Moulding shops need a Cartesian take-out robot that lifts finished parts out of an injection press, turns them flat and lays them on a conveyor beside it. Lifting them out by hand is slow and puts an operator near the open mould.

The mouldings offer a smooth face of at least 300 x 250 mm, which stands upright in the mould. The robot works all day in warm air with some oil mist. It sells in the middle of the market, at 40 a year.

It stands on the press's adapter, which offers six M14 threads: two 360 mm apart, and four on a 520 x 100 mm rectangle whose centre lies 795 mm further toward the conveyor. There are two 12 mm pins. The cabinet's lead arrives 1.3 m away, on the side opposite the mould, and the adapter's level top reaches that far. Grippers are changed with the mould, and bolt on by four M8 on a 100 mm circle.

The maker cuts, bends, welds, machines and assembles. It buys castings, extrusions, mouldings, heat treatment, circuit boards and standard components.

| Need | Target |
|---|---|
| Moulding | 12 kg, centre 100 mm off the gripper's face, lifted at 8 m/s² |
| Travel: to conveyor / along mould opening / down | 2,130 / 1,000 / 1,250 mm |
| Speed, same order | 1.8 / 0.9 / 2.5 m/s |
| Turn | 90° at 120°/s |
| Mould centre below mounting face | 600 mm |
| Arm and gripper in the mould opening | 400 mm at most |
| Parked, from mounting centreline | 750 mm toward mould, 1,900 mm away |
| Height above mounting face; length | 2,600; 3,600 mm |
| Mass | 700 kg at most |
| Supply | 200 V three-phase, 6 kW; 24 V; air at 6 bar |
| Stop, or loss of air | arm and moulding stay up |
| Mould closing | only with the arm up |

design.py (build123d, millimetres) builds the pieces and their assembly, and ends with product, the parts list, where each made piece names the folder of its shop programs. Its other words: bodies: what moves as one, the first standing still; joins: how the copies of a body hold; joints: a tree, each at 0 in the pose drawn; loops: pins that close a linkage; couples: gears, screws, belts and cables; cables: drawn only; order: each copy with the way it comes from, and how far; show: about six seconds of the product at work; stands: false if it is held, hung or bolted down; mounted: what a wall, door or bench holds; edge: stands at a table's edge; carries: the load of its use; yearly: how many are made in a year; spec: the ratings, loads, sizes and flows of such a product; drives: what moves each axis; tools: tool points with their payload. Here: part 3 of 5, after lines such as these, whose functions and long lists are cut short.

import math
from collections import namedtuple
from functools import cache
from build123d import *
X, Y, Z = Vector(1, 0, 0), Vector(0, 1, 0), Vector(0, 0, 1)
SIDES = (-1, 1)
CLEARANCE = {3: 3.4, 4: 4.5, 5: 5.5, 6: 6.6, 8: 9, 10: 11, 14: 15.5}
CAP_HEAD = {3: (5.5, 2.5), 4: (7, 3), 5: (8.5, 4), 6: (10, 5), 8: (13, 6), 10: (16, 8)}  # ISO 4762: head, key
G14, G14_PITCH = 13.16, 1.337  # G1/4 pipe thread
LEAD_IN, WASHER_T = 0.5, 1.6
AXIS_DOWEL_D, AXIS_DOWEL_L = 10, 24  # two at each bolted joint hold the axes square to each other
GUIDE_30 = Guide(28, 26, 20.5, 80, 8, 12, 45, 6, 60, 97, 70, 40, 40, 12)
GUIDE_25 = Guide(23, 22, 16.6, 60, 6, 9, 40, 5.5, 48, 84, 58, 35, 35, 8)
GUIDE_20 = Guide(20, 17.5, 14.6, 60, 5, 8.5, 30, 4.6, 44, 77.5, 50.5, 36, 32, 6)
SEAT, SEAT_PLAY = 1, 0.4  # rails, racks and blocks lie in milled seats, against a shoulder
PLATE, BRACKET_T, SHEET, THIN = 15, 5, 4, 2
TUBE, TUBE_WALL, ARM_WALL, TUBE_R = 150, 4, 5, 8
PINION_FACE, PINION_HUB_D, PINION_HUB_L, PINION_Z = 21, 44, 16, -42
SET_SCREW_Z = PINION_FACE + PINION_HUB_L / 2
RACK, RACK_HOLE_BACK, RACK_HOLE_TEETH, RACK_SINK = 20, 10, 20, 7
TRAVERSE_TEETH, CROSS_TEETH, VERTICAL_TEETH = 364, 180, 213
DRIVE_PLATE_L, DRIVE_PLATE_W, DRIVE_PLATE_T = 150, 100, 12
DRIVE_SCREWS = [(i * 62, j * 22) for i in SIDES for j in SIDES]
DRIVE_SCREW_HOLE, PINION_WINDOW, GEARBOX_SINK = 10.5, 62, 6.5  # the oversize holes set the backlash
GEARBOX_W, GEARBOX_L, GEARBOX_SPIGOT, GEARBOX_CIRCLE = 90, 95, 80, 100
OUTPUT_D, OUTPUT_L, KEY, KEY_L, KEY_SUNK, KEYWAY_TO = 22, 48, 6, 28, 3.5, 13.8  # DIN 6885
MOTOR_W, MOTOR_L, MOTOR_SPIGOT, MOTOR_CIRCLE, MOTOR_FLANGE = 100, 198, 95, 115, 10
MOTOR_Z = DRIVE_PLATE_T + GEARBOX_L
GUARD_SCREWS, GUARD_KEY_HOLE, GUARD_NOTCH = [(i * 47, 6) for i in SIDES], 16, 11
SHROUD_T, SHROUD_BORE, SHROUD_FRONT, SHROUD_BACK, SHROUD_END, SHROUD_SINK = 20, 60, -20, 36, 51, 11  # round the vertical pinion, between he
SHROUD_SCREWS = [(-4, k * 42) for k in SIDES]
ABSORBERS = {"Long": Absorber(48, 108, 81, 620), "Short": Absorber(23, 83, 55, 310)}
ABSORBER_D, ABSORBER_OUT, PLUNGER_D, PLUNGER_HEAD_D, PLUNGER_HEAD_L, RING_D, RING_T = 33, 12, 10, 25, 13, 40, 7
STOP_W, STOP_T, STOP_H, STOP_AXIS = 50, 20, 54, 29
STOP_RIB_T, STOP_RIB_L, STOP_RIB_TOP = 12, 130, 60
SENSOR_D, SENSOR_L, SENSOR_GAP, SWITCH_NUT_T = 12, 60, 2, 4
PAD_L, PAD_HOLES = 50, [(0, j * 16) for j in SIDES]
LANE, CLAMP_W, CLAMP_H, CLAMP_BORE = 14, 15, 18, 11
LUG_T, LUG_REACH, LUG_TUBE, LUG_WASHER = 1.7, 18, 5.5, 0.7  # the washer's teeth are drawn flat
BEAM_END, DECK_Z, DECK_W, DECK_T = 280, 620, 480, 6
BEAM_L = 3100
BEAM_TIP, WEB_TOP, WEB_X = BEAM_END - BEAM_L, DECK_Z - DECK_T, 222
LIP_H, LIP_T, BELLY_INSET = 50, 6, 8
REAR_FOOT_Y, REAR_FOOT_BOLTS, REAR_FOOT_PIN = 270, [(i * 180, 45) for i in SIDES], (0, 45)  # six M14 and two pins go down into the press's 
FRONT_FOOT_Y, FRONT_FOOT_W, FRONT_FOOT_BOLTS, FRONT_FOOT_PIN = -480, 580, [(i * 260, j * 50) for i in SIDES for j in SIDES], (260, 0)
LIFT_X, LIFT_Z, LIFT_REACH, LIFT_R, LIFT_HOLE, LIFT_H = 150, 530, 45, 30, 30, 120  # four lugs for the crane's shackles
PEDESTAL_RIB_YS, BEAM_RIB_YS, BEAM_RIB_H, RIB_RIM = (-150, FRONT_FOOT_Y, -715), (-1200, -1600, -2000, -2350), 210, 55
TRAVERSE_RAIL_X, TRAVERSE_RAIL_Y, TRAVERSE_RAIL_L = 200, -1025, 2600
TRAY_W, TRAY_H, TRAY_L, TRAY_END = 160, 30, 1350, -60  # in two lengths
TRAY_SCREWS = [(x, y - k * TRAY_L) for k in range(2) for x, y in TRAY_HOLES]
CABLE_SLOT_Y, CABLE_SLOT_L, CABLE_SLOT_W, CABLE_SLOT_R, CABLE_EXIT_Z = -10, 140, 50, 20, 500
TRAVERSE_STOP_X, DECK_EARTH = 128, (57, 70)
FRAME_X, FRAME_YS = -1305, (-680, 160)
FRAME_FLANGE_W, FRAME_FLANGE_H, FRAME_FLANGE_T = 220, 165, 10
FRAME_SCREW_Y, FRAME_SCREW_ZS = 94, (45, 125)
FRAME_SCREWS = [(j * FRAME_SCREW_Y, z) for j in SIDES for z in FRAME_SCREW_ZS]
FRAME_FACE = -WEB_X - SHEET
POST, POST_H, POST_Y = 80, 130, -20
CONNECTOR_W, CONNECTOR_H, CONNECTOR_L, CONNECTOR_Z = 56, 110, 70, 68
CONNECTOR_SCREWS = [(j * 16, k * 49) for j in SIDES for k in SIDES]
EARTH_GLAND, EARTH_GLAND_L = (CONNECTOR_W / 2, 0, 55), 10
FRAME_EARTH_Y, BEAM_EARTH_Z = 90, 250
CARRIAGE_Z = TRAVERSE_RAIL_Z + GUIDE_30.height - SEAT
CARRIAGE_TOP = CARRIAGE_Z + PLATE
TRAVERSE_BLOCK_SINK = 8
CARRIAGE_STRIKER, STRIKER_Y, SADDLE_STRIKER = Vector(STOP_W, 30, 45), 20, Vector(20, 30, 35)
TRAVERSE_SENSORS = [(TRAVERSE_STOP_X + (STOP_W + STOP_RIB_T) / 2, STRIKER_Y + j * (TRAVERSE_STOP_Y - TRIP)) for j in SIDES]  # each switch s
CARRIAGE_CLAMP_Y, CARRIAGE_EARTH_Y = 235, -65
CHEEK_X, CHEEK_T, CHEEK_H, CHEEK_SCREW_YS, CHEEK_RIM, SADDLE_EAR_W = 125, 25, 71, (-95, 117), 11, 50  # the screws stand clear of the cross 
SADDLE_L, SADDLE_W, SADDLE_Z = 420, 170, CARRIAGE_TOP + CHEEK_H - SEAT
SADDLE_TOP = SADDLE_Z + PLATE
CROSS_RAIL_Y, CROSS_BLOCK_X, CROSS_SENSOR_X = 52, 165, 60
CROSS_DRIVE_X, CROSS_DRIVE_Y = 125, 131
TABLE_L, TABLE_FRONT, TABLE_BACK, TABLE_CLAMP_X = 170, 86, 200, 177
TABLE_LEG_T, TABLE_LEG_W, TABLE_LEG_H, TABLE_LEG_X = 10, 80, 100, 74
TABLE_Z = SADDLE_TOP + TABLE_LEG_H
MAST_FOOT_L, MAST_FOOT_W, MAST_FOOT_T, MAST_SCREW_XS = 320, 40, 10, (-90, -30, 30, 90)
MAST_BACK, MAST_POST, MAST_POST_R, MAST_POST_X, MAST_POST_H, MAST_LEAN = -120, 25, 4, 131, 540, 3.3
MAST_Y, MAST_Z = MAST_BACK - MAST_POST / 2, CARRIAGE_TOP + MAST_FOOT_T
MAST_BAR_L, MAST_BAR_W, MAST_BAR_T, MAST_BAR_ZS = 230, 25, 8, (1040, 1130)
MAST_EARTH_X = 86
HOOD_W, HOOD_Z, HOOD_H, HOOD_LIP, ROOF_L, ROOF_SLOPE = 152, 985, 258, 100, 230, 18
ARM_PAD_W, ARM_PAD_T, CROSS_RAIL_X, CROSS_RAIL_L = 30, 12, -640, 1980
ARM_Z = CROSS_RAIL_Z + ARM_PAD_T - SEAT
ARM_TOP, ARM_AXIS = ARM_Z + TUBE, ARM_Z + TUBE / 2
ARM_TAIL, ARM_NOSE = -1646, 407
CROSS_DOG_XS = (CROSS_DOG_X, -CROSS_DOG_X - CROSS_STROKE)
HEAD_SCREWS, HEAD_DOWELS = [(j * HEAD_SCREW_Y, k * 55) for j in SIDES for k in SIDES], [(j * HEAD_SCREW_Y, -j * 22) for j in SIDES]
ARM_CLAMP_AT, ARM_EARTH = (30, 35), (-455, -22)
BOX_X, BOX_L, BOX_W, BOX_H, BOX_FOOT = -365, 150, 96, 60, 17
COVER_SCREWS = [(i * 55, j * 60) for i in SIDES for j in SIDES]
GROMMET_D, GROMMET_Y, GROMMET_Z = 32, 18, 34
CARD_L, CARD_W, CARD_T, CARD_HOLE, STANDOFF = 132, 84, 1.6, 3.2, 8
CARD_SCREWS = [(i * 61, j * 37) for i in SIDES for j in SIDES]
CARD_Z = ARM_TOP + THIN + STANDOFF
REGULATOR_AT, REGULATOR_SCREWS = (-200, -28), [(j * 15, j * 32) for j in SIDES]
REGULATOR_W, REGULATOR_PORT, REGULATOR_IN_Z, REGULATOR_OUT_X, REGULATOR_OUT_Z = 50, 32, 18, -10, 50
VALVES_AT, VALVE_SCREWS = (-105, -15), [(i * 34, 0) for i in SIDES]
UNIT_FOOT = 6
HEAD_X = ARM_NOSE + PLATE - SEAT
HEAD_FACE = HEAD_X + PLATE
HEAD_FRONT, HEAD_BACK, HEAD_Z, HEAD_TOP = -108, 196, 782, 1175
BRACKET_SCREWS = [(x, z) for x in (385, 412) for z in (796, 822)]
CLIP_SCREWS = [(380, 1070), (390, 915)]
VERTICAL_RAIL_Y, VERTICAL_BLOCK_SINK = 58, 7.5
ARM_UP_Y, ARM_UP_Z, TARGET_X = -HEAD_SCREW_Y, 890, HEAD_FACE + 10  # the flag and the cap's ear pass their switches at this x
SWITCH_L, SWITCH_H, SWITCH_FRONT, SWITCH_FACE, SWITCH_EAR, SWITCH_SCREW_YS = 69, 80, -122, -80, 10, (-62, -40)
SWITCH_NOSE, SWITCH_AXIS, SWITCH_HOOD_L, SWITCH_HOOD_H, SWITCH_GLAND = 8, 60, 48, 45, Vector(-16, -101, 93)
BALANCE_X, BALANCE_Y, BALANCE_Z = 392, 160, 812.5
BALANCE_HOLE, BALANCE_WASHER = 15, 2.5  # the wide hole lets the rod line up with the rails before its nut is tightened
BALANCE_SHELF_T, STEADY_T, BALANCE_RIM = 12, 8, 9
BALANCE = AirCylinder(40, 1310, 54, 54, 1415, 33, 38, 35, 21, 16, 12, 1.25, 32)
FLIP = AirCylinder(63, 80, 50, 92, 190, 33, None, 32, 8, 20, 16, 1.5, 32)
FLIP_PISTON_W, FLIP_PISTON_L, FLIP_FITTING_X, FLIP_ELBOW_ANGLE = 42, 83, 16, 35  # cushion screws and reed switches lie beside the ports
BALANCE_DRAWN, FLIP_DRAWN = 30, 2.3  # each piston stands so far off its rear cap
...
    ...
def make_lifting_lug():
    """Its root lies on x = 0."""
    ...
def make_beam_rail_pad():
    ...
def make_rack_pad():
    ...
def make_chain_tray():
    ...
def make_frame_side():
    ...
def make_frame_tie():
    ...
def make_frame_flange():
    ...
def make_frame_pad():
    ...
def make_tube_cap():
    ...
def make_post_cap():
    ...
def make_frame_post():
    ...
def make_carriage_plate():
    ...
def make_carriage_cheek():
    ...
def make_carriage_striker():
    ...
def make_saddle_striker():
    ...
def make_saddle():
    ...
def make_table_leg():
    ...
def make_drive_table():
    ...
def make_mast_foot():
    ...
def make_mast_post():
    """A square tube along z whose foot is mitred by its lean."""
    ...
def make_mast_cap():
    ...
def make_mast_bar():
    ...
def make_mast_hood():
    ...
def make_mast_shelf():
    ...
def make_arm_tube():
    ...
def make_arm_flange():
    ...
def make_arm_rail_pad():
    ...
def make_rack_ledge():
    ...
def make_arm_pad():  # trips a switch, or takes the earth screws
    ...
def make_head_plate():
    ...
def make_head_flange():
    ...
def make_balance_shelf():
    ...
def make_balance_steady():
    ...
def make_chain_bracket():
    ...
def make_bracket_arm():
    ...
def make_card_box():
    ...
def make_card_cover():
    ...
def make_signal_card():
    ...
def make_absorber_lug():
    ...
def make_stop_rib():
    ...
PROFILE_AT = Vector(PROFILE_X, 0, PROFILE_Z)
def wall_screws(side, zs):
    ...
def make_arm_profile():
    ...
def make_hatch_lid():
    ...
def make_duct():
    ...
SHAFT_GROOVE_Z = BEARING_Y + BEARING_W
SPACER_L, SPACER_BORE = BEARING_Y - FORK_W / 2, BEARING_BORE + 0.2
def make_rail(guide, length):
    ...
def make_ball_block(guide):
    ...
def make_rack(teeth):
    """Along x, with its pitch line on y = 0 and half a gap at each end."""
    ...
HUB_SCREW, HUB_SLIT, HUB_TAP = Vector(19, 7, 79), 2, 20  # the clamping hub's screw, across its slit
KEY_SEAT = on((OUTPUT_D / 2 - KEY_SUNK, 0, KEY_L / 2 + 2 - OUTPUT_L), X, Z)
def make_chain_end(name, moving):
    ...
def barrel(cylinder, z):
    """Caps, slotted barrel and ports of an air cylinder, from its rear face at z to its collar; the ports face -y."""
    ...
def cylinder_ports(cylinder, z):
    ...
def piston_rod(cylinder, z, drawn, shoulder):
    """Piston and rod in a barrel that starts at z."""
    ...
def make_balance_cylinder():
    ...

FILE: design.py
@cache
def make_flip_cylinder():
    face = -FLIP.depth / 2
    with BuildPart() as body:
        barrel(FLIP, EYE_REACH)
        block(-EYE_D / 2, EYE_D / 2, -EYE_W / 2, EYE_W / 2, 0, EYE_REACH)  # rear eye
        boss([(0, -EYE_W / 2, 0)], Y, EYE_D, EYE_W)
        drill([(0, -EYE_W / 2, 0)], Y, PIVOT_PIN_D + 0.06, EYE_W)
        for port, way in zip(cylinder_ports(FLIP, EYE_REACH), (1, -1)):
            boss([(-FLIP_FITTING_X, face, port)], -Y, 8, 2.5)  # cushion screw
            block(-FLIP_FITTING_X - 3, -FLIP_FITTING_X + 3, face - 2.5, face + 2, port + way * 22, port + way * 50)  # reed switch
    return body.part


@cache
def make_flip_rod():
    return piston_rod(FLIP, EYE_REACH, FLIP_DRAWN, FLIP_SHOULDER)


@cache
def make_rod_end():
    with BuildPart() as body:
        boss([(0, -ROD_END_W / 2, 0)], Y, ROD_END_D, ROD_END_W)
        boss([(0, 0, -ROD_END_L)], Z, 20, ROD_END_L - ROD_END_D / 2 + 3)
        extrude(hexagon(22, Plane.XY.offset(-ROD_END_L)), 8)
        drill([(0, 0, -ROD_END_L)], Z, FLIP.thread, ROD_END_THREAD)
        Sphere(ROD_END_BALL / 2 + 0.04, mode=Mode.SUBTRACT)
    return body.part


@cache
def make_rod_end_ball():
    with BuildPart() as ball:
        Sphere(ROD_END_BALL / 2)
        Box(ROD_END_BALL, ROD_END_BALL, FLIP_GAP, mode=Mode.INTERSECT)
        drill([(0, 0, -FLIP_GAP / 2)], Z, CRANK_PIN_D, FLIP_GAP)
    return ball.part


ELBOW_H, ELBOW_REACH, WIDE_ELBOW_H, WIDE_ELBOW_REACH = 14, 22, 16.5, 27


def elbow_head():
    extrude(hexagon(17), 7)
    Cylinder(8, ELBOW_H + 7, align=LOW)
    boss([(0, 0, ELBOW_H)], X, 13, ELBOW_REACH)
    drill([(0, 0, ELBOW_H)], X, 6.2, ELBOW_REACH)


@cache
def make_elbow():
    with BuildPart() as elbow:
        elbow_head()
        boss([(0, 0, 0)], -Z, G14, 8)
        drill([(0, 0, ELBOW_H)], -Z, 6, ELBOW_H + 8)
    return elbow.part


@cache
def make_wide_elbow():
    with BuildPart() as elbow:
        extrude(hexagon(16), 5.5)
        boss([(0, 0, 5.5)], Z, 17, WIDE_ELBOW_H + 4)
        boss([(0, 0, WIDE_ELBOW_H)], X, 18, WIDE_ELBOW_REACH)
        boss([(0, 0, 0)], -Z, G14, 7)
        drill([(0, 0, WIDE_ELBOW_H)], X, 10.2, WIDE_ELBOW_REACH)
        drill([(0, 0, WIDE_ELBOW_H)], -Z, 7, WIDE_ELBOW_H + 7)
    return elbow.part


@cache
def make_breather():
    with BuildPart() as breather:
        extrude(hexagon(16), 6)
        boss([(0, 0, 0)], -Z, G14, 7)
        drill([(0, 0, 4)], -Z, 9, 11)  # up to the sintered disc
    return breather.part


@cache
def make_cup_elbow():
    with BuildPart() as elbow:
        elbow_head()
        drill([(0, 0, 0)], Z, G14, 10)
        drill([(0, 0, 0)], Z, 6, ELBOW_H)
    return elbow.part


CUP_BARB = [(6, -6), (6, -11), (7.2, -11), (6, -15), (6, -16)]


@cache
def make_cup_fitting():
    with BuildPart() as fitting:
        extrude(hexagon(17), -6)
        Cylinder(G14 / 2, CUP_THREAD_L, align=LOW)
        revolve(turned([(0, -6), *CUP_BARB, (0, -16)]), Axis.Z)  # barb
        drill([(0, 0, CUP_THREAD_L)], -Z, 6, CUP_THREAD_L + 16)
    return fitting.part


@cache
def make_suction_cup():
    with BuildPart() as cup:
        revolve(turned([(11, -6), (11, -14), (36.5, -20.5), (CUP_D / 2, 1.2 - CUP_H), (CUP_D / 2, -CUP_H), (33, -24), (6, -24), *CUP_BARB[-2::-1]]), Axis.Z)
    return cup.part

@cache
def make_ejector():
    end, side = EJECTOR_L / 2, EJECTOR_W / 2
    with BuildPart() as ejector:
        extrude(rounded(EJECTOR_L, EJECTOR_W, 3), EJECTOR_H)
        block(10 - end, end - 10, -side, 3 - side, 12, 38, Mode.SUBTRACT)  # the vacuum switch's panel
        boss([(x, -side + 3, 25) for x in (-20, 0, 20)], -Y, 10, 3)
        boss([(x, 0, EJECTOR_H) for x in EJECTOR_PORTS], Z, 11, 8)
        drill(flat(EJECTOR_SCREWS), Z, 5, 10)
    return ejector.part


@cache
def make_valve_island():
    with BuildPart() as island:
        extrude(rounded(82, 70, 3), UNIT_FOOT)
        block(-27, 27, -35, 35, 0, 30)  # manifold
        block(10, 26, 0, 35, 30, 62)  # pressure switch
        block(-26, -10, -41, -35, 30, 56)  # double pilot check, with its bleed button
        boss([(-18, -41, 43)], -Y, 8, 3)
        for x, ports in ((-18, (-26, -6)), (0, (-26,))):  # flip and vacuum
            block(x - 8, x + 8, -35, 8, 30, 56)  # spool
            block(x - 8.5, x + 8.5, 10, 35, 30, 70)  # coils
            boss([(x, y, 56) for y in ports], Z, 12, 12)
        drill(flat(VALVE_SCREWS), Z, CLEARANCE[5], UNIT_FOOT)
    return island.part


@cache
def make_regulator():
    with BuildPart() as regulator:
        extrude(rounded(REGULATOR_W, 76, 4), UNIT_FOOT)
        extrude(rounded(REGULATOR_W, REGULATOR_W, 5), 72)
        revolve(turned([(0, 72), (22, 72), (22, 96), (12, 108), (12, 116), (16, 116), (15, 140), (0, 140)]), Axis.Z)  # bonnet and knob
        boss([(0, 0, REGULATOR_OUT_Z)], X, 12, 30)
        boss([(REGULATOR_OUT_X, 0, REGULATOR_OUT_Z)], Y, 18, REGULATOR_PORT)  # regulated outlet
        boss([(28, 0, REGULATOR_OUT_Z)], X, 40, 18)  # gauge
        boss([(-REGULATOR_PORT, 0, REGULATOR_IN_Z)], X, 18, 2 * REGULATOR_PORT)  # inlet, and the way on to the valves
        drill(flat(REGULATOR_SCREWS), Z, CLEARANCE[5], UNIT_FOOT)
    return regulator.part


@cache
def make_switch_box():
    lid, top = SWITCH_H - 4, SWITCH_H + SWITCH_HOOD_H
    with BuildPart() as switch:
        block(0, SWITCH_L, SWITCH_FRONT, SWITCH_FACE, 0, lid)
        fillet(switch.edges().filter_by(Axis.Y).group_by(Axis.Z)[0], 3)
        block(1, SWITCH_L - 1, SWITCH_FRONT + 1, SWITCH_FACE - 1, lid, SWITCH_H)  # lid
        block(SWITCH_L, SWITCH_L + SWITCH_NOSE, SWITCH_FRONT, SWITCH_FACE, SWITCH_AXIS - 15, SWITCH_AXIS + 15)  # over the second track
        block(0, SWITCH_HOOD_L, SWITCH_FRONT + 6, SWITCH_FACE - 6, SWITCH_H, top)  # terminal hood, and its screws
        boss([(SWITCH_HOOD_L / 2 + i * 15, SWITCH_GLAND.Y, top) for i in SIDES], Z, 8, 3)
        boss([SWITCH_GLAND], X, 18, -SWITCH_GLAND.X)
        block(0, PLATE, SWITCH_FRONT + 10, SWITCH_SCREW_YS[1] + 10, 0, SWITCH_EAR)
        drill([(PLATE / 2, y, 0) for y in SWITCH_SCREW_YS], Z, CLEARANCE[5], SWITCH_EAR)
    return switch.part


@cache
def make_connector():
    side, top = CONNECTOR_W / 2, CONNECTOR_H / 2
    with BuildPart() as housing:
        extrude(rounded(CONNECTOR_W, CONNECTOR_H, 4), 4)
        extrude(rounded(CONNECTOR_W, CONNECTOR_H - 26, 6), CONNECTOR_L)
        boss([(j * 13, k * 20 - 30, CONNECTOR_L) for j in SIDES for k in range(4)], Z, 17, 14)  # glands
        boss([EARTH_GLAND], X, 13, EARTH_GLAND_L)
        block(side - 12, side, 22 - top, top - 22, 14, CONNECTOR_L - 14, Mode.SUBTRACT)  # socket for the cabinet's lead
        drill(flat(CONNECTOR_SCREWS), Z, CLEARANCE[4], 4)
    return housing.part


@cache
def make_sensor():
    """Its sensing face lies on z = 0."""
    with BuildPart() as sensor:
        Cylinder(SENSOR_D / 2, SENSOR_L, align=LOW)
    return sensor.part


@cache
def make_lug():
    with BuildPart() as lug:
        Cylinder(5, LUG_T, align=LOW)
        block(0, 11, -2.5, 2.5, 0, LUG_T)
        boss([(LUG_REACH, 0, LUG_TUBE / 2 + 0.1)], -X, LUG_TUBE, 8)
        drill([(LUG_REACH, 0, LUG_TUBE / 2 + 0.1)], -X, 3.8, 7)
        drill([(0, 0, 0)], Z, 6.4, LUG_T)
    return lug.part


@cache
def make_edge_trim(sheet):
    """Lines a cable slot in a sheet that lies about z = 0."""
    with BuildPart() as trim:
        extrude(rounded(CABLE_SLOT_L, CABLE_SLOT_W, CABLE_SLOT_R), sheet / 2, both=True)
        for k in SIDES:
            extrude(rounded(CABLE_SLOT_L + 4, CABLE_SLOT_W + 4, CABLE_SLOT_R + 2, plane=Plane.XY.offset(k * sheet / 2)), 2 * k)
        extrude(rounded(CABLE_SLOT_L - 6, CABLE_SLOT_W - 6, CABLE_SLOT_R - 3), sheet, both=True, mode=Mode.SUBTRACT)
    return trim.part


@cache
def make_duct_plug(through):
    with BuildPart() as plug:
        extrude(rounded(DUCT_W, DUCT_D, DUCT_R), DUCT_PLUG_HEAD)
        extrude(rounded(DUCT_W - 2 * THIN + 0.04, DUCT_D - 2 * THIN + 0.04, DUCT_R - THIN), -13)
        extrude(rounded(DUCT_W - 7, DUCT_D - 7, 1, plane=Plane.XY.offset(DUCT_PLUG_HEAD if through else 0)), -20, mode=Mode.SUBTRACT)
    return plug.part


@cache
def make_absorber(size):
    """Its threaded body ends on z = 0; the collar stops the plunger."""
    stroke, length, reach, _ = ABSORBERS[size]
    collar = reach - stroke - PLUNGER_HEAD_L
    with BuildPart() as body:
        boss([(0, 0, 0)], -Z, ABSORBER_D, length)
        Cylinder(ABSORBER_D / 2 - 1.5, collar, align=LOW)
        drill([(0, 0, collar)], -Z, PLUNGER_D + 0.06, collar + stroke + 12)
    return body.part


@cache
def make_plunger(size):
    reach = ABSORBERS[size].reach
    with BuildPart() as plunger:
        boss([(0, 0, reach)], -Z, PLUNGER_HEAD_D, PLUNGER_HEAD_L)
        fillet(plunger.edges().sort_by(Axis.Z)[-1], 2)
        boss([(0, 0, reach)], -Z, PLUNGER_D, reach + 10)
    return plunger.part


@cache
def make_lock_ring():
    with BuildPart() as ring:
        Cylinder(RING_D / 2, RING_T, align=LOW)
        drill([(0, 0, 0)], Z, ABSORBER_D, RING_T)
        with PolarLocations(RING_D / 2, 4):
            Box(3, 5, RING_T, align=LOW, mode=Mode.SUBTRACT)  # for a hook spanner
    return ring.part


@cache
def make_cable_clamp(lanes):
    """Its two shells and their rubber insert are drawn as one."""
    with BuildPart() as clamp:
        extrude(rounded(2 * clamp_holes(lanes)[1][0] + 12, CLAMP_W, 2), CLAMP_H)
        drill([((k - (lanes - 1) / 2) * LANE, -CLAMP_W / 2, CLAMP_H / 2) for k in range(lanes)], Y, CLAMP_BORE, CLAMP_W)
        drill(flat(clamp_holes(lanes)), Z, CLEARANCE[5], CLAMP_H)
    return clamp.part


@cache
def make_cable_clip():
    with BuildPart() as clip:
        block(-9, 9, -9, 9, 0, 16)
        block(-9, 9, -6, 6, 9, 14, Mode.SUBTRACT)
        drill([(0, 0, 0)], Z, 6, 9)
    return clip.part


@cache
def make_grommet(hole, sheet):
    r, t = hole / 2, sheet / 2
    with BuildPart() as grommet:
        revolve(turned([(r - 3, -t - 2), (r + 2, -t - 2), (r + 2, -t), (r, -t), (r, t), (r + 2, t), (r + 2, t + 2), (r - 3, t + 2)]), Axis.Z)
    return grommet.part


@cache
def make_standoff():
    with BuildPart() as standoff:
        extrude(hexagon(5.5), STANDOFF)
        boss([(0, 0, 0)], -Z, 3, 6)
        drill([(0, 0, STANDOFF)], -Z, 3, 6)
    return standoff.part


@cache
def make_ring(bore, outside, width):
    """A washer or a ball bearing's ring."""
    with BuildPart() as ring:
        Cylinder(outside / 2, width, align=LOW)
        drill([(0, 0, 0)], Z, bore, width)
    return ring.part


@cache
def make_circlip(clip):
    inner, across = clip.groove / 2, (clip.gap + clip.lug_w) / 2
    down = math.sqrt((inner + clip.lug - clip.hole) ** 2 - across**2)
    with BuildPart() as ring:
        with BuildSketch() as section:
            with Locations((0, 0.2 * clip.back)):
                Circle(inner + 0.8 * clip.back)  # off centre: the ring thins toward its lugs
            with Locations(*[(i * across, -0.6 * inner) for i in SIDES]):
                Rectangle(clip.lug_w, inner + clip.lug, align=(Align.CENTER, Align.MAX))
            Circle(inner + clip.lug, mode=Mode.INTERSECT)
            Circle(inner, mode=Mode.SUBTRACT)
            Rectangle(clip.gap, inner + 2 * clip.lug, align=(Align.CENTER, Align.MAX), mode=Mode.SUBTRACT)
            fillet(section.vertices(), 0.15 * clip.back)
            with Locations(*[(i * across, -down) for i in SIDES]):
                Circle(clip.hole / 2, mode=Mode.SUBTRACT)  # for the pliers
        extrude(amount=clip.thick)
    return ring.part


@cache
def make_nut(size, across_flats, height):
    with BuildPart() as nut:
        extrude(hexagon(across_flats), height)
        drill([(0, 0, 0)], Z, size, height)
    return nut.part


@cache
def make_dowel(d, length):
    with BuildPart() as dowel:
        Cylinder(d / 2, length, align=LOW)
        chamfer(dowel.edges().filter_by(GeomType.CIRCLE), d / 10)
    return dowel.part


@cache
def make_diamond_pin():
    """A round shank under a head that bears on two lands along y, and is relieved along x."""
    shank, tip = CHEEK_DOWEL_L / 2, math.sqrt(DIAMOND_D**2 - DIAMOND_LAND**2) / 2
    waist = DIAMOND_LAND / 2 + tip * math.tan(math.radians(DIAMOND_FLANK))
    apex = waist / math.tan(math.radians(DIAMOND_FLANK))
    with BuildPart() as pin:
        Cylinder((DOWEL_D + DIAMOND_PRESS) / 2, shank, align=LOW)
        boss([(0, 0, shank)], Z, DIAMOND_D, shank)
        chamfer([pin.faces().sort_by(Axis.Z)[k].edge() for k in (0, -1)], DOWEL_D / 10)
        for i in SIDES:
            relief = [(0, -apex), (i * DOWEL_D, -apex), (i * DOWEL_D, apex), (0, apex), (i * waist, 0)]
            extrude(outline(relief, plane=Plane.XY.offset(shank)), shank, dir=Z, mode=Mode.SUBTRACT)
    return pin.part


@cache
def make_pivot_pin():
    with BuildPart() as pin:
        add(make_dowel(PIVOT_PIN_D + PIVOT_PRESS, PIVOT_PIN_L))
        drill([(0, 0, PIVOT_PIN_L)], -Z, 6, 12)  # for the puller
    return pin.part


@cache
def make_screw(size, length):
    head, key = CAP_HEAD[size]
    with BuildPart() as screw:
        revolve(turned([(0, -length), (size / 2, -length), (size / 2, 0), (head / 2, 0), (head / 2, 0.9 * size), (0.45 * head, size), (0, size)]), Axis.Z)
        extrude(hexagon(key, Plane.XY.offset(size)), -0.55 * size, mode=Mode.SUBTRACT)
    return screw.part


@cache
def make_stop_bolt(length):
    with BuildPart() as bolt:
        extrude(hexagon(16), FLIP_STOP_HEAD)
        boss([(0, 0, 0)], -Z, 10, length)
    return bolt.part


@cache
def make_button_screw():
    with BuildPart() as screw:
        revolve(turned([(0, -8), (2.5, -8), (2.5, 0), (4.75, 0), (4.75, 0.4), (4.3, 1.1), (1.9, 2.75), (0, 2.75)]), Axis.Z)
        extrude(hexagon(3, Plane.XY.offset(2.75)), -1.6, mode=Mode.SUBTRACT)
    return screw.part


@cache
def make_set_screw():
    with BuildPart() as screw:
        boss([(0, 0, 0)], -Z, 6, 8)
        extrude(hexagon(3), -2.5, mode=Mode.SUBTRACT)
    return screw.part


# ================================================================ places of all copies, by unit
def at(points, way=Z, x=None):
    return [on(p, way, x) for p in points]


def pattern(places, points, z=0, flip=False):
    """Screws in a unit's hole pattern, their heads toward its z, or with `flip` away from it."""
    return [place * on((*p, z), -Z if flip else Z) for place in places for p in points]


def rail_screws(rails, guide, length):
    return pattern(rails, rail_holes(guide, length), guide.tall - guide.sink)


def absorbers(lugs, size):
    axes = [lug * on((ABSORBER_OUT, 0, STOP_AXIS), X) for lug in lugs]
    rings = [axis * on((0, 0, -ABSORBER_OUT - back), way) for axis in axes for back, way in ((0, Z), (STOP_T, -Z))]
    return {f"{size} absorber": axes, f"{size} plunger": axes, "Lock ring": rings}


def earthing(lugs):
    return {"Earth lug": lugs, "Earth washer": pattern(lugs, [(0, 0)], LUG_T), "Earth screw": pattern(lugs, [(0, 0)], LUG_T + LUG_WASHER)}


def clamps(seats, lanes):
    return {"Wide cable clamp" if lanes == 4 else "Cable clamp": seats, "Clamp screw": pattern(seats, clamp_holes(lanes), CLAMP_H)}


def sensors(faces, nut_at):
    return {"Proximity switch": faces, "Switch nut": [f * Pos(0, 0, nut_at) for f in faces]}


def guard(axis):
    return {"Pinion guard": [GUARDS[axis]], "Button screw": pattern([GUARDS[axis]], GUARD_SCREWS, -THIN, flip=True)}


def chain_anchor(chain, moving, screw="Short chain screw"):
    place = chain_end(chain, moving)
    return {f"{chain.name.capitalize()} chain {'moving' if moving else 'fixed'} end": [place], screw: pattern([place], chain_end_holes(chain), CHAIN_FLOOR - CHAIN_FOOT - chain.height / 2)}


def gearbox_name(axis, part=""):
    return f"{axis.capitalize()} gearbox{part}"


def drive_units(axis):
    seat, plate = DRIVES[axis], DRIVE_PLATES[axis]
    gearbox, motor = seat * Pos(0, 0, DRIVE_PLATE_T), seat * Pos(0, 0, MOTOR_Z)
    output = gearbox * Rot(0, 0, -90)  # a tooth points at the rack
    pinion = output * Pos(0, 0, PINION_Z - DRIVE_PLATE_T)
    return {f"{axis} drive": {"Drive plate": [plate], gearbox_name(axis): [gearbox], "Servo motor": [motor],
                              "Gearbox screw": pattern([seat], on_circle(GEARBOX_CIRCLE), GEARBOX_SINK, flip=True), "Motor screw": pattern([motor], on_circle(MOTOR_CIRCLE), MOTOR_FLANGE),
                              "Drive washer": pattern([plate], DRIVE_SCREWS, DRIVE_PLATE_T), "Drive screw": pattern([plate], DRIVE_SCREWS, DRIVE_PLATE_T + WASHER_T)},
            f"{axis} pinion": {gearbox_name(axis, " output"): [output], "Key": [output * KEY_SEAT], "Pinion": [pinion], "Set screw": [pinion * on((OUTPUT_D / 2 - KEY_SUNK + KEY + 8, 0, SET_SCREW_Z), X)]},
            f"{axis} rotor": {gearbox_name(axis, " input"): [gearbox], "Hub screw": [gearbox * on(HUB_SCREW, Y)], "Servo rotor": [motor]}}


CONNECTOR = on((FRAME_X + POST / 2, POST_Y, TUBE + CONNECTOR_Z), X, Y)
FRAME_BOLTS = [(FRAME_FACE, tie + y, z) for tie in FRAME_YS for y, z in FRAME_SCREWS]
FRAME_EARTH, BEAM_EARTH = Pos(FRAME_X, FRAME_EARTH_Y, TUBE + ARM_PAD_T), on((FRAME_FACE - ARM_PAD_T, FRAME_YS[1], BEAM_EARTH_Z), -X, Y)
BASE_LUGS = [*pattern([FRAME_EARTH], PAD_HOLES), BEAM_EARTH * on((*PAD_HOLES[1], 0), Z, Y), on((*DECK_EARTH, DECK_Z), Z, -Y)]  # the beam pad's second thread is for the bond to the press
MAST_LUGS = [on((i * MAST_EARTH_X, MAST_FACE, MAST_BAR_ZS[bar]), Y, way) for i, bar, way in ((1, 0, -Z), (-1, 0, -Z), (1, 1, Z))]
CARRIAGE_LUG, ARM_LUG = on((-MAST_EARTH_X, CARRIAGE_EARTH_Y, CARRIAGE_TOP), Z, -Y), on((*ARM_EARTH, ARM_TOP), Z, -X)
MAST_POSTS = [Pos(i * MAST_POST_X, MAST_Y, MAST_Z) * Rot(0, 0, 90 - 90 * i) * Rot(0, -MAST_LEAN, 0) for i in SIDES]
BOX, REGULATOR, VALVES = Pos(BOX_X, 0, ARM_TOP), Pos(*REGULATOR_AT, ARM_TOP), Pos(*VALVES_AT, ARM_TOP)
BALANCE_SEAT = on((BALANCE_X, BALANCE_Y, BALANCE_Z), -Z, Y)
BREATHER, BALANCE_ELBOW = [BALANCE_SEAT * on((0, -BALANCE.depth / 2, port), -Y, -Z) for port in cylinder_ports(BALANCE, -BALANCE.body)]
FLIP_ELBOWS = [FLIP_CYLINDER * on((0, -FLIP.depth / 2, port), -Y, (-Z).rotate(Axis.Y, -FLIP_ELBOW_ANGLE)) for port in cylinder_ports(FLIP, EYE_REACH)]
DOGS, FLAG = at([(x, PROFILE_FRONT, z) for x, z in DOGS_AT], -Y), on((FLAG_X, PROFILE_FRONT, ARM_UP_Z), -Y)
DUCT, LID = Pos(DUCT_X, PROFILE_FRONT - DUCT_D / 2, DUCT_Z), on((HATCH_X, -PROFILE_FRONT, HATCH_Z), Y)
KEEPER = on(PIVOT + Vector(0, PIVOT_BLOCK_BACK, KEEPER_Z), Y)
STOP_BOLTS = at([(x, FLIP_STOP_Y, z + FLIP_STOP_HEAD + 0.05) for x, z in FLIP_STOPS], -Z)
TOOL, TOOL_TOP = Pos(WRIST_X, 0, TOOL_Z), Pos(WRIST_X, 0, FLANGE_Z)
EJECTOR, HOSE_POST = TOOL_TOP * Pos(*EJECTOR_AT), TOOL_TOP * Pos(*HOSE_POST_AT)
CUP_ELBOWS = [TOOL_TOP * on((x, y, 0), Z, (-Y).rotate(Axis.Z, math.copysign(30, x) * (y > 0))) for x, y in CUPS]
CRANK_PIN = on(WRIST + CRANK - Y * FORK_W / 2, Y)


def both_sides(y):
    """The two places on the wrist's axis, y from its middle, looking outward."""
    return [on(WRIST + Y * j * y, Y * j, X * -j) for j in SIDES]


def inserts(end, up):
    """The two inserts in that end of the profile, with their screws through the walls and through the end plate."""
    bolts = at(flat(INSERT_BOLTS, end - up * END_PLATE_T), Z * -up)
    return {"Arm insert": [on((BORE_X, j * (BORE_Y - INSERT_T / 2), end), Z * up, X * j * up) for j in SIDES],
            "Wall screw": [on(p, Y * j) for j in SIDES for p in wall_screws(j, [end + up * INSERT_SCREW_Z])],
            "Insert washer": bolts, "Insert screw": pattern(bolts, [(0, 0)], WASHER_T)}


LAYOUT = {
    "beam": {"Deck": [Pos(0, 0, DECK_Z)], "Right web": [Pos(WEB_X, 0, 0)], "Left web": [Pos(FRAME_FACE, 0, 0)],
             "Beam end": [Pos(0, BEAM_END - SHEET, WEB_TOP)], "Beam tip": [Pos(0, BEAM_TIP, WEB_TOP)],
             "Pedestal diaphragm": [Pos(0, y, WEB_TOP) for y in PEDESTAL_RIB_YS], "Beam diaphragm": [Pos(0, y, WEB_TOP) for y in BEAM_RIB_YS],
             "Belly": [Pos(0, 0, 0)], "Rear foot": [Pos(0, REAR_FOOT_Y, 0)], "Front foot": [Pos(0, FRONT_FOOT_Y, 0)],
             "Lifting lug": [on((i * LIFT_X, end, LIFT_Z), X, Y * j) for j, end in zip(SIDES, (BEAM_TIP, BEAM_END)) for i in SIDES],
             "Deck lug": TRAVERSE_STOPS, "Stop rib": pattern(TRAVERSE_STOPS, [(0, j * (STOP_W + STOP_RIB_T) / 2) for j in SIDES]),
             "Beam lip": [Pos(i * (DECK_W - LIP_T) / 2, BEAM_END - BEAM_L / 2, WEB_TOP - LIP_H / 2) for i in SIDES],
             "Beam rail pad": TRAVERSE_RAILS, "Rack pad": [TRAVERSE_RACK], "Beam earth pad": [BEAM_EARTH], "Frame pad": [Pos(-WEB_X, tie + j * FRAME_SCREW_Y, 0) for tie in FRAME_YS for j in SIDES]},
    "frame": {"Frame side": [Pos(FRAME_X, sum(FRAME_YS) / 2, TUBE / 2)], "Frame tie": [Pos(FRAME_X + TUBE / 2, y, TUBE / 2) for y in FRAME_YS],
              "Frame flange": [Pos(FRAME_FACE - FRAME_FLANGE_T, y, 0) for y in FRAME_YS], "Frame cap": [on((FRAME_X, y + j * TUBE / 2, TUBE / 2), Y * j) for j, y in zip(SIDES, FRAME_YS)],
              "Frame post": [Pos(FRAME_X, POST_Y, TUBE)], "Post cap": [Pos(FRAME_X, POST_Y, TUBE + POST_H)], "Frame earth pad": [FRAME_EARTH]},
    "beam fittings": {"Frame screw": at(within((FRAME_FLANGE_T, 0, 0), FRAME_BOLTS), -X),
                      "Connector": [CONNECTOR], "Small screw": pattern([CONNECTOR], CONNECTOR_SCREWS, 4),
                      **earthing(BASE_LUGS),
                      "Deck trim": [Pos(0, CABLE_SLOT_Y, DECK_Z - DECK_T / 2)], "Web trim": [on((FRAME_FACE + SHEET / 2, CABLE_SLOT_Y, CABLE_EXIT_Z), -X)],
                      "Traverse rail": TRAVERSE_RAILS, "Traverse rail screw": rail_screws(TRAVERSE_RAILS, GUIDE_30, TRAVERSE_RAIL_L),
                      "Traverse rack": [TRAVERSE_RACK], "Rack screw": pattern([TRAVERSE_RACK], rack_holes(TRAVERSE_TEETH), RACK - RACK_SINK),
                      "Chain tray": [Pos(0, -k * TRAY_L, DECK_Z) for k in range(2)], "Button screw": at(flat(TRAY_SCREWS, DECK_Z + THIN)), **absorbers(TRAVERSE_STOPS, "Long"), **chain_anchor(TRAVERSE_CHAIN, False, "Chain screw")},
    "carriage": {"Carriage plate": [Pos(0, 0, CARRIAGE_Z)], "Carriage cheek": [Pos(i * CHEEK_X, 0, CARRIAGE_TOP) for i in SIDES], "Carriage striker": [on((TRAVERSE_STOP_X, STRIKER_Y, CARRIAGE_Z), -Z)],
                 "Axis dowel": at([(i * CHEEK_X, 0, CARRIAGE_TOP + CHEEK_H - AXIS_DOWEL_L / 2) for i in SIDES]), **earthing([CARRIAGE_LUG]), **clamps([CARRIAGE_CLAMP], 4),
                 "Traverse block": TRAVERSE_RUNNERS, "Traverse block screw": pattern(TRAVERSE_RUNNERS, block_holes(GUIDE_30), GUIDE_30.height - SEAT + PLATE - TRAVERSE_BLOCK_SINK),
                 **sensors(at(flat(TRAVERSE_SENSORS, DECK_Z + STOP_H + SENSOR_GAP)), CARRIAGE_TOP - DECK_Z - STOP_H - SENSOR_GAP), **guard("traverse")},
    "saddle": {"Saddle": [Pos(0, 0, SADDLE_Z)], "Saddle striker": [Pos(i * (SADDLE_L - SADDLE_STRIKER.X) / 2, 0, SADDLE_TOP) for i in SIDES],
               "Table leg": [Pos(CROSS_DRIVE_X + i * TABLE_LEG_X, TABLE_BACK - 5 - TABLE_LEG_W / 2, SADDLE_TOP) for i in SIDES], "Drive table": [Pos(CROSS_DRIVE_X, CROSS_DRIVE_Y, TABLE_Z)],
               "Cross block": CROSS_RUNNERS, "Cross block screw": pattern(CROSS_RUNNERS, block_holes(GUIDE_25), GUIDE_25.height - SEAT + PLATE),
               "Saddle screw": at([(i * CHEEK_X, y, SADDLE_TOP) for i in SIDES for y in CHEEK_SCREW_YS]), **clamps([TABLE_CLAMP], 2),
               **sensors(at([(i * CROSS_SENSOR_X, 0, ARM_Z - ARM_PAD_T - SENSOR_GAP) for i in SIDES], -Z), ARM_Z - ARM_PAD_T - SENSOR_GAP - SADDLE_Z), **guard("cross")},
    "mast": {"Mast foot": [Pos(0, MAST_Y, CARRIAGE_TOP)], "Mast post": MAST_POSTS, "Mast cap": [post * Pos(0, 0, MAST_POST_H) for post in MAST_POSTS],
             "Mast bar": [Pos(0, MAST_BACK + MAST_BAR_T / 2, z) for z in MAST_BAR_ZS], "Mast hood": [Pos(0, MAST_BACK, HOOD_Z)], "Mast shelf": [Pos(SHELF_AT)],
             "Mast screw": at([(x, MAST_Y, MAST_Z) for x in MAST_SCREW_XS]), **earthing(MAST_LUGS), **clamps(at([(MAST_CLAMP_X, MAST_FACE, z) for z in MAST_BAR_ZS], Y), 4),
             **chain_anchor(TRAVERSE_CHAIN, True, "Chain nut"), "Chain bolt": at(within((0, 0, -BRACKET_T), chain_seat(TRAVERSE_CHAIN, True)))},
    "mast shelf": chain_anchor(CROSS_CHAIN, False, "Chain screw"),

    "cross arm": {"Arm tube": [Pos(0, 0, ARM_AXIS)], "Arm flange": [Pos(ARM_NOSE, 0, ARM_AXIS)], "Tail cap": [on((ARM_TAIL, 0, ARM_AXIS), -X)],
                  "Arm rail pad": CROSS_RAILS, "Rack ledge": [CROSS_RACK], "Arm pad": [Pos(x, 0, ARM_Z) for x in CROSS_DOG_XS], "Absorber lug": CROSS_STOPS,
                  "Axis dowel": at([(ARM_NOSE + PLATE - AXIS_DOWEL_L / 2, y, ARM_AXIS + z) for y, z in HEAD_DOWELS], X),
                  "Cross rail": CROSS_RAILS, "Cross rail screw": rail_screws(CROSS_RAILS, GUIDE_25, CROSS_RAIL_L),
                  "Cross rack": [CROSS_RACK], "Rack screw": pattern([CROSS_RACK], rack_holes(CROSS_TEETH), RACK - RACK_SINK), **absorbers(CROSS_STOPS, "Short"), **chain_anchor(CROSS_CHAIN, True)},
    "arm fittings": {"Card box": [BOX], "Grommet": [BOX * on((i * (BOX_L - THIN) / 2, GROMMET_Y, GROMMET_Z), X) for i in SIDES], "Standoff": pattern([BOX], CARD_SCREWS, THIN),
                     "Signal card": [Pos(BOX_X, 0, CARD_Z)], "Card screw": pattern([BOX], CARD_SCREWS, THIN + STANDOFF + CARD_T),
                     "Card cover": [BOX], "Short screw": pattern([BOX], COVER_SCREWS, THIN), "Regulator": [REGULATOR], "Valve island": [VALVES],
                     "Unit screw": pattern([REGULATOR], REGULATOR_SCREWS, UNIT_FOOT) + pattern([VALVES], VALVE_SCREWS, UNIT_FOOT), **earthing([ARM_LUG]), **clamps([ARM_CLAMP], 2)},
    "head": {"Head plate": [Pos(HEAD_X, 0, HEAD_Z)], "Head flange": [Pos(HEAD_FACE, HEAD_FRONT, HEAD_Z)], "Absorber lug": VERTICAL_STOPS,
             "Balance shelf": [Pos(BALANCE_X, BALANCE_Y, BALANCE_Z)], "Balance steady": [Pos(BALANCE_X, BALANCE_Y, HEAD_TOP)],
             "Vertical block": VERTICAL_RUNNERS, "Vertical block screw": pattern(VERTICAL_RUNNERS, block_holes(GUIDE_20), GUIDE_20.height - SEAT + PLATE - VERTICAL_BLOCK_SINK),
             "Head screw": at([(ARM_NOSE, y, ARM_AXIS + z) for y, z in HEAD_SCREWS], -X),
             "Pinion shroud": [SHROUD], "Shroud screw": pattern([SHROUD], SHROUD_SCREWS, SHROUD_T - SHROUD_SINK),
             "Cable clip": at([(x, HEAD_FRONT, z) for x, z in CLIP_SCREWS], Y, Z), "Clip screw": at([(x, BRACKET_BACK, z) for x, z in CLIP_SCREWS], -Y),
             "Switch box": [Pos(HEAD_X, 0, HEAD_TOP)], "Switch screw": at([(HEAD_X + PLATE / 2, y, HEAD_TOP + SWITCH_EAR) for y in SWITCH_SCREW_YS]),
             "Balance cylinder": [BALANCE_SEAT], "Balance screw": pattern([BALANCE_SEAT], BALANCE_SCREWS, BALANCE_SHELF_T), "Wide elbow": [BALANCE_ELBOW], "Breather": [BREATHER],
             **absorbers(VERTICAL_STOPS, "Short"), **sensors(at([(TARGET_X - SENSOR_GAP, y, z) for y, z in HEAD_SENSORS], -X, Z), TARGET_X - SENSOR_GAP - HEAD_FACE - SWITCH_NUT_T)},
    "bracket": {"Chain bracket": [Pos(BRACKET_AT)], "Bracket arm": [Pos(BRACKET_AT.X, BRACKET_BACK, BRACKET_Z)],
                "Bracket screw": at([(x, BRACKET_BACK - BRACKET_ARM_T, z) for x, z in BRACKET_SCREWS], -Y), **chain_anchor(VERTICAL_CHAIN, False)},
    "profile": {"Arm profile": [Pos(PROFILE_AT)], "Vertical rail": VERTICAL_RAILS, "Vertical rail screw": rail_screws(VERTICAL_RAILS, GUIDE_20, VERTICAL_RAIL_L),
                "Vertical rack": [VERTICAL_RACK], "Short rack screw": pattern([VERTICAL_RACK], rack_holes(VERTICAL_TEETH), RACK - RACK_SINK),
                "Duct": [DUCT], "Duct plug": [DUCT * on((0, 0, 0), -Z)], "Duct bush": [DUCT * Pos(0, 0, DUCT_L)], "Switch dog": DOGS,
                "Small screw": at([(DUCT_X, PROFILE_FRONT - THIN, z) for z in DUCT_SCREW_ZS], -Y) + pattern(DOGS, [(0, k * DOG_SCREWS) for k in SIDES], DOG_T - DOG_SINK),
                "Arm-up flag": [FLAG], "Long small screw": pattern([FLAG], FLAG_SCREWS, FLAG_T - FLAG_SINK),
                "Button screw": at([(PROFILE_RIGHT + GUIDE_T, GUIDE_SCREW_Y, z) for z in GUIDE_SCREW_ZS], X), "Balance rod": [BALANCE_SEAT],
                "Balance washer": [Pos(BALANCE_X, BALANCE_Y, PROFILE_Z), on((BALANCE_X, BALANCE_Y, WRIST_TOP), -Z)], "Balance nut": [on((BALANCE_X, BALANCE_Y, WRIST_TOP - BALANCE_WASHER), -Z)]},
    "guide": {"Chain guide": [Pos(PROFILE_RIGHT, 0, GUIDE_Z)], **chain_anchor(VERTICAL_CHAIN, True, "Chain bolt"), "Button screw": at([(PROFILE_RIGHT, y, z) for y, z in GUIDE_EDGE_SCREWS], -X),
              "Chain nut": at(within((-GUIDE_T, 0, 0), chain_seat(VERTICAL_CHAIN, True) + [(PROFILE_RIGHT, y, z) for y, z in GUIDE_EDGE_SCREWS]), X)},
    "cap": {"Arm cap": [Pos(PROFILE_X, 0, PROFILE_TOP)], **inserts(PROFILE_TOP, -1)},
    "hatch": {"Pivot block": [Pos(PIVOT)], "Wall screw": at(wall_screws(-1, [PIVOT_Z]), -Y) + at(PIVOT_SIDE_SCREWS, X), "Pivot pin": [on(PIVOT + Y * (PIVOT_BLOCK_BACK - PIVOT_PIN_L), Y)],
              "Cable clip": [on((TUBE_CLIP[0], -BORE_Y, TUBE_CLIP[1]), Y)], "Short clip screw": [on((TUBE_CLIP[0], PROFILE_FRONT, TUBE_CLIP[1]), -Y)],
              "Keeper washer": [KEEPER], "Keeper screw": [KEEPER * Pos(0, 0, WASHER_T)], "Hatch lid": [LID], "Small screw": pattern([LID], LID_SCREWS, LID_T)},
    "wrist": {"Arm foot": [Pos(PROFILE_X, 0, WRIST_TOP)], **inserts(PROFILE_Z, 1),
              "Wrist head": [Pos(WRIST_X, 0, WRIST_TOP)], "Wrist head screw": at(flat(WRIST_HEAD_SCREWS, PROFILE_Z)),
              # the diamond pin's lands stand square to the line between the two pins
              **{name: [on((x, j * (WRIST_HEAD_W - CHEEK_DOWEL_L) / 2, z), Y * j) for j in SIDES] for name, (x, z) in zip(("Cheek dowel", "Diamond pin"), CHEEK_DOWELS)},
              "Short stop bolt": STOP_BOLTS[:1], "Long stop bolt": STOP_BOLTS[1:], "Stop nut": at([(x, FLIP_STOP_Y, WRIST_TOP - WRIST_HEAD_H) for x, _ in FLIP_STOPS], -Z),
              "Front cheek": both_sides(WRIST_HEAD_W / 2)[:1], "Rear cheek": both_sides(WRIST_HEAD_W / 2)[1:],
              "Cheek screw": [on((x, j * (WRIST_HEAD_W / 2 + WRIST_CHEEK_T), z), Y * j) for j in SIDES for x, z in WRIST_CHEEK_SCREWS],
              "Bearing outer ring": both_sides(BEARING_Y), "Bearing cap": both_sides(WRIST_HEAD_W / 2 + WRIST_CHEEK_T),
              "Long small screw": pattern(both_sides(WRIST_HEAD_W / 2 + WRIST_CHEEK_T), CAP_SCREWS, CAP_T)},
    "flip cylinder": {"Flip cylinder": [FLIP_CYLINDER], "Elbow": FLIP_ELBOWS},
    "flip rod": {"Flip rod": [FLIP_CYLINDER], "Rod nut": [FLIP_CYLINDER * Pos(0, 0, FLIP_SHOULDER)], "Rod end": [FLIP_CYLINDER * Pos(0, 0, FLIP_LINE.length)]},
    "flip": {"Wrist shaft": [on(WRIST, Y)], "Flip fork": [on(WRIST, -Y)],
             "Shaft spacer": both_sides(BEARING_Y - SPACER_L)[:1], "Bearing inner ring": both_sides(BEARING_Y), "Shaft circlip": both_sides(SHAFT_GROOVE_Z + 0.05),
             "Crank pin": [CRANK_PIN], "Rod end ball": [on(WRIST + CRANK, Y)], "Pin circlip": [CRANK_PIN * Pos(0, 0, FORK_W + 0.05)],
             "Tool flange": [TOOL_TOP], "Flange screw": pattern([TOOL_TOP], FLANGE_SCREWS, FLANGE_SINK, flip=True), "Tool dowel": pattern([TOOL], TOOL_DOWELS, 1),
             "Flange dowel": pattern([TOOL_TOP], FLANGE_DOWELS, FLANGE_T - DOWEL_L / 2)},
    "tool": {"Tool plate": [TOOL], "Tool ledge": [TOOL], "Keeper washer": pattern([TOOL], TOOL_LEDGE_SCREWS, -SHEET, flip=True), "Keeper screw": pattern([TOOL], TOOL_LEDGE_SCREWS, -SHEET - WASHER_T, flip=True),
             "Tool screw": pattern([TOOL], TOOL_SCREWS, flip=True), "Cup fitting": pattern([TOOL], CUPS), "Suction cup": pattern([TOOL], CUPS), "Cup elbow": CUP_ELBOWS,
             "Ejector": [EJECTOR], "Unit screw": pattern([EJECTOR], EJECTOR_SCREWS, -TOOL_T, flip=True), "Hose post": [HOSE_POST], "Hose grommet": [HOSE_POST * on((0, 0, HOSE_EYE_Z), -Y)],
             "Post screw": pattern([HOSE_POST], HOSE_POST_SCREWS, -TOOL_T, flip=True)},
    **drive_units("traverse"), **drive_units("cross"), **drive_units("vertical"),
    **{f"{c.name} chain": {f"{c.name.capitalize()} chain link": chain_places(c.name)[:-1]} for c in CHAINS},
}


def places(piece):
    return [place for unit in LAYOUT.values() for place in unit.get(piece, [])]


def copies(unit, *pieces):
    """The names of a unit's copies of these pieces, or of all its pieces."""
    before = [LAYOUT[u] for u in list(LAYOUT)[:list(LAYOUT).index(unit)]]
    return [f"{piece}-{sum(len(u.get(piece, [])) for u in before) + k + 1}" for piece in pieces or LAYOUT[unit] for k in range(len(LAYOUT[unit][piece]))]


SCREWS = {  # ISO 4762: size, length; all but the earth screws go in with thread locker
    "Frame screw": (10, 25), "Small screw": (4, 8), "Short screw": (4, 6), "Long small screw": (4, 16), "Card screw": (3, 6), "Traverse rail screw": (8, 25),
    "Cross rail screw": (6, 20), "Vertical rail screw": (5, 16), "Rack screw": (6, 25), "Short rack screw": (6, 20), "Traverse block screw": (8, 16), "Cross block screw": (6, 20),
    "Vertical block screw": (5, 12), "Clamp screw": (5, 25), "Chain screw": (5, 12), "Chain bolt": (5, 16), "Saddle screw": (10, 35), "Mast screw": (8, 25),
    "Unit screw": (5, 12), "Head screw": (10, 30), "Clip screw": (6, 16), "Short clip screw": (6, 12), "Keeper screw": (6, 12), "Switch screw": (5, 20), "Balance screw": (6, 25), "Bracket screw": (6, 20), "Wall screw": (6, 16),
    "Insert screw": (8, 40), "Wrist head screw": (6, 35), "Cheek screw": (6, 25), "Flange screw": (6, 20), "Tool screw": (8, 16), "Gearbox screw": (6, 16), "Motor screw": (8, 25),
    "Drive screw": (8, 25), "Hub screw": (6, 20), "Short chain screw": (5, 10), "Post screw": (5, 16), "Shroud screw": (5, 16), "Earth screw": (6, 12),
}

if __name__ == "__main__":
    assembly = Compound(children=[
        *[place * make_deck() for place in places("Deck")],  # Deck
        *[place * make_right_web() for place in places("Right web")],  # Right web
        *[place * make_left_web() for place in places("Left web")],  # Left web
        *[place * make_beam_end() for place in places("Beam end")],  # Beam end
        *[place * make_beam_tip() for place in places("Beam tip")],  # Beam tip
        *[place * make_pedestal_diaphragm() for place in places("Pedestal diaphragm")],  # Pedestal diaphragm
        *[place * make_beam_diaphragm() for place in places("Beam diaphragm")],  # Beam diaphragm
        *[place * make_belly() for place in places("Belly")],  # Belly
        *[place * make_rear_foot() for place in places("Rear foot")],  # Rear foot
        *[place * make_front_foot() for place in places("Front foot")],  # Front foot
        *[place * make_lifting_lug() for place in places("Lifting lug")],  # Lifting lug
        *[place * make_beam_lip() for place in places("Beam lip")],  # Beam lip
        *[place * make_beam_rail_pad() for place in places("Beam rail pad")],  # Beam rail pad
        *[place * make_rack_pad() for place in places("Rack pad")],  # Rack pad
        *[place * make_frame_side() for place in places("Frame side")],  # Frame side
        *[place * make_frame_tie() for place in places("Frame tie")],  # Frame tie
        *[place * make_frame_flange() for place in places("Frame flange")],  # Frame flange
        *[place * make_tube_cap() for place in places("Frame cap")],  # Frame cap
        *[place * make_frame_post() for place in places("Frame post")],  # Frame post
        *[place * make_post_cap() for place in places("Post cap")],  # Post cap
        *[place * make_screw(*SCREWS["Frame screw"]) for place in places("Frame screw")],  # Frame screw
        *[place * make_frame_pad() for place in places("Frame pad")],  # Frame pad
        *[place * make_connector() for place in places("Connector")],  # Connector
        *[place * make_arm_pad() for place in places("Beam earth pad")],  # Beam earth pad
        *[place * make_arm_pad() for place in places("Frame earth pad")],  # Frame earth pad
        *[place * make_lug() for place in places("Earth lug")],  # Earth lug
        *[place * make_ring(6.4, 11, LUG_WASHER) for place in places("Earth washer")],  # Earth washer
        *[place * make_screw(*SCREWS["Earth screw"]) for place in places("Earth screw")],  # Earth screw
        *[place * make_edge_trim(DECK_T) for place in places("Deck trim")],  # Deck trim
        *[place * make_edge_trim(SHEET) for place in places("Web trim")],  # Web trim
        *[place * make_screw(*SCREWS["Small screw"]) for place in places("Small screw")],  # Small screw
        *[place * make_rail(GUIDE_30, TRAVERSE_RAIL_L) for place in places("Traverse rail")],  # Traverse rail
        *[place * make_screw(*SCREWS["Traverse rail screw"]) for place in places("Traverse rail screw")],  # Traverse rail screw
        *[place * make_rack(TRAVERSE_TEETH) for place in places("Traverse rack")],  # Traverse rack
        *[place * make_screw(*SCREWS["Rack screw"]) for place in places("Rack screw")],  # Rack screw
        *[place * make_chain_tray() for place in places("Chain tray")],  # Chain tray
        *[place * make_button_screw() for place in places("Button screw")],  # Button screw
        *[place * make_absorber_lug() for place in places("Deck lug")],  # Deck lug
        *[place * make_stop_rib() for place in places("Stop rib")],  # Stop rib
        *[place * make_absorber_lug() for place in places("Absorber lug")],  # Absorber lug
        *[place * make_absorber("Long") for place in places("Long absorber")],  # Long absorber
        *[place * make_plunger("Long") for place in places("Long plunger")],  # Long plunger
        *[place * make_absorber("Short") for place in places("Short absorber")],  # Short absorber
        *[place * make_plunger("Short") for place in places("Short plunger")],  # Short plunger
        *[place * make_lock_ring() for place in places("Lock ring")],  # Lock ring
        *[place * make_chain_end("traverse", False) for place in places("Traverse chain fixed end")],  # Traverse chain fixed end
        *[place * make_screw(*SCREWS["Chain screw"]) for place in places("Chain screw")],  # Chain screw
        *[place * make_screw(*SCREWS["Short chain screw"]) for place in places("Short chain screw")],  # Short chain screw
        *[place * make_carriage_plate() for place in places("Carriage plate")],  # Carriage plate
        *[place * make_carriage_cheek() for place in places("Carriage cheek")],  # Carriage cheek
        *[place * make_carriage_striker() for place in places("Carriage striker")],  # Carriage striker
        *[place * make_dowel(AXIS_DOWEL_D, AXIS_DOWEL_L) for place in places("Axis dowel")],  # Axis dowel
        *[place * make_cable_clamp(4) for place in places("Wide cable clamp")],  # Wide cable clamp
        *[place * make_cable_clamp(2) for place in places("Cable clamp")],  # Cable clamp
        *[place * make_screw(*SCREWS["Clamp screw"]) for place in places("Clamp screw")],  # Clamp screw
        *[place * make_ball_block(GUIDE_30) for place in places("Traverse block")],  # Traverse block
        *[place * make_screw(*SCREWS["Traverse block screw"]) for place in places("Traverse block screw")],  # Traverse block screw
        *[place * make_sensor() for place in places("Proximity switch")],  # Proximity switch
        *[place * make_nut(SENSOR_D, 17, SWITCH_NUT_T) for place in places("Switch nut")],  # Switch nut
        *[place * make_saddle() for place in places("Saddle")],  # Saddle
        *[place * make_saddle_striker() for place in places("Saddle striker")],  # Saddle striker
        *[place * make_table_leg() for place in places("Table leg")],  # Table leg
        *[place * make_drive_table() for place in places("Drive table")],  # Drive table
        *[place * make_ball_block(GUIDE_25) for place in places("Cross block")],  # Cross block
        *[place * make_screw(*SCREWS["Cross block screw"]) for place in places("Cross block screw")],  # Cross block screw
        *[place * make_screw(*SCREWS["Saddle screw"]) for place in places("Saddle screw")],  # Saddle screw
        *[place * make_mast_foot() for place in places("Mast foot")],  # Mast foot
        *[place * make_mast_post() for place in places("Mast post")],  # Mast post
        *[place * make_mast_cap() for place in places("Mast cap")],  # Mast cap
        *[place * make_mast_bar() for place in places("Mast bar")],  # Mast bar
        *[place * make_mast_hood() for place in places("Mast hood")],  # Mast hood
        *[place * make_mast_shelf() for place in places("Mast shelf")],  # Mast shelf
        *[place * make_screw(*SCREWS["Mast screw"]) for place in places("Mast screw")],  # Mast screw
        *[place * make_chain_end("traverse", True) for place in places("Traverse chain moving end")],  # Traverse chain moving end
        *[place * make_chain_end("cross", False) for place in places("Cross chain fixed end")],  # Cross chain fixed end
        *[place * make_arm_tube() for place in places("Arm tube")],  # Arm tube
        *[place * make_arm_flange() for place in places("Arm flange")],  # Arm flange
        *[place * make_tube_cap() for place in places("Tail cap")],  # Tail cap
        *[place * make_arm_rail_pad() for place in places("Arm rail pad")],  # Arm rail pad
        *[place * make_rack_ledge() for place in places("Rack ledge")],  # Rack ledge
        *[place * make_arm_pad() for place in places("Arm pad")],  # Arm pad
        *[place * make_rail(GUIDE_25, CROSS_RAIL_L) for place in places("Cross rail")],  # Cross rail
        *[place * make_screw(*SCREWS["Cross rail screw"]) for place in places("Cross rail screw")],  # Cross rail screw
        *[place * make_rack(CROSS_TEETH) for place in places("Cross rack")],  # Cross rack
        *[place * make_chain_end("cross", True) for place in places("Cross chain moving end")],  # Cross chain moving end
        *[place * make_card_box() for place in places("Card box")],  # Card box
        *[place * make_grommet(GROMMET_D, THIN) for place in places("Grommet")],  # Grommet
        *[place * make_standoff() for place in places("Standoff")],  # Standoff
        *[place * make_signal_card() for place in places("Signal card")],  # Signal card
        *[place * make_screw(*SCREWS["Card screw"]) for place in places("Card screw")],  # Card screw
        *[place * make_card_cover() for place in places("Card cover")],  # Card cover
        *[place * make_screw(*SCREWS["Short screw"]) for place in places("Short screw")],  # Short screw
        *[place * make_regulator() for place in places("Regulator")],  # Regulator
        *[place * make_valve_island() for place in places("Valve island")],  # Valve island
        *[place * make_screw(*SCREWS["Unit screw"]) for place in places("Unit screw")],  # Unit screw
        *[place * make_head_plate() for place in places("Head plate")],  # Head plate
        *[place * make_head_flange() for place in places("Head flange")],  # Head flange
        *[place * make_balance_shelf() for place in places("Balance shelf")],  # Balance shelf
        *[place * make_balance_steady() for place in places("Balance steady")],  # Balance steady
        *[place * make_ball_block(GUIDE_20) for place in places("Vertical block")],  # Vertical block
        *[place * make_screw(*SCREWS["Vertical block screw"]) for place in places("Vertical block screw")],  # Vertical block screw
        *[place * make_screw(*SCREWS["Head screw"]) for place in places("Head screw")],  # Head screw
        *[place * make_cable_clip() for place in places("Cable clip")],  # Cable clip
        *[place * make_screw(*SCREWS["Clip screw"]) for place in places("Clip screw")],  # Clip screw
        *[place * make_screw(*SCREWS["Short clip screw"]) for place in places("Short clip screw")],  # Short clip screw
        *[place * make_switch_box() for place in places("Switch box")],  # Switch box
        *[place * make_screw(*SCREWS["Switch screw"]) for place in places("Switch screw")],  # Switch screw
        *[place * make_balance_cylinder() for place in places("Balance cylinder")],  # Balance cylinder
        *[place * make_screw(*SCREWS["Balance screw"]) for place in places("Balance screw")],  # Balance screw
        *[place * make_elbow() for place in places("Elbow")],  # Elbow
        *[place * make_wide_elbow() for place in places("Wide elbow")],  # Wide elbow
        *[place * make_breather() for place in places("Breather")],  # Breather
        *[place * make_chain_bracket() for place in places("Chain bracket")],  # Chain bracket
        *[place * make_bracket_arm() for place in places("Bracket arm")],  # Bracket arm
        *[place * make_screw(*SCREWS["Bracket screw"]) for place in places("Bracket screw")],  # Bracket screw
        *[place * make_chain_end("vertical", False) for place in places("Vertical chain fixed end")],  # Vertical chain fixed end
        *[place * make_arm_profile() for place in places("Arm profile")],  # Arm profile
        *[place * make_hatch_lid() for place in places("Hatch lid")],  # Hatch lid
        *[place * make_rail(GUIDE_20, VERTICAL_RAIL_L) for place in places("Vertical rail")],  # Vertical rail
        *[place * make_screw(*SCREWS["Vertical rail screw"]) for place in places("Vertical rail screw")],  # Vertical rail screw
        *[place * make_rack(VERTICAL_TEETH) for place in places("Vertical rack")],  # Vertical rack
        *[place * make_duct() for place in places("Duct")],  # Duct
        *[place * make_duct_plug(False) for place in places("Duct plug")],  # Duct plug
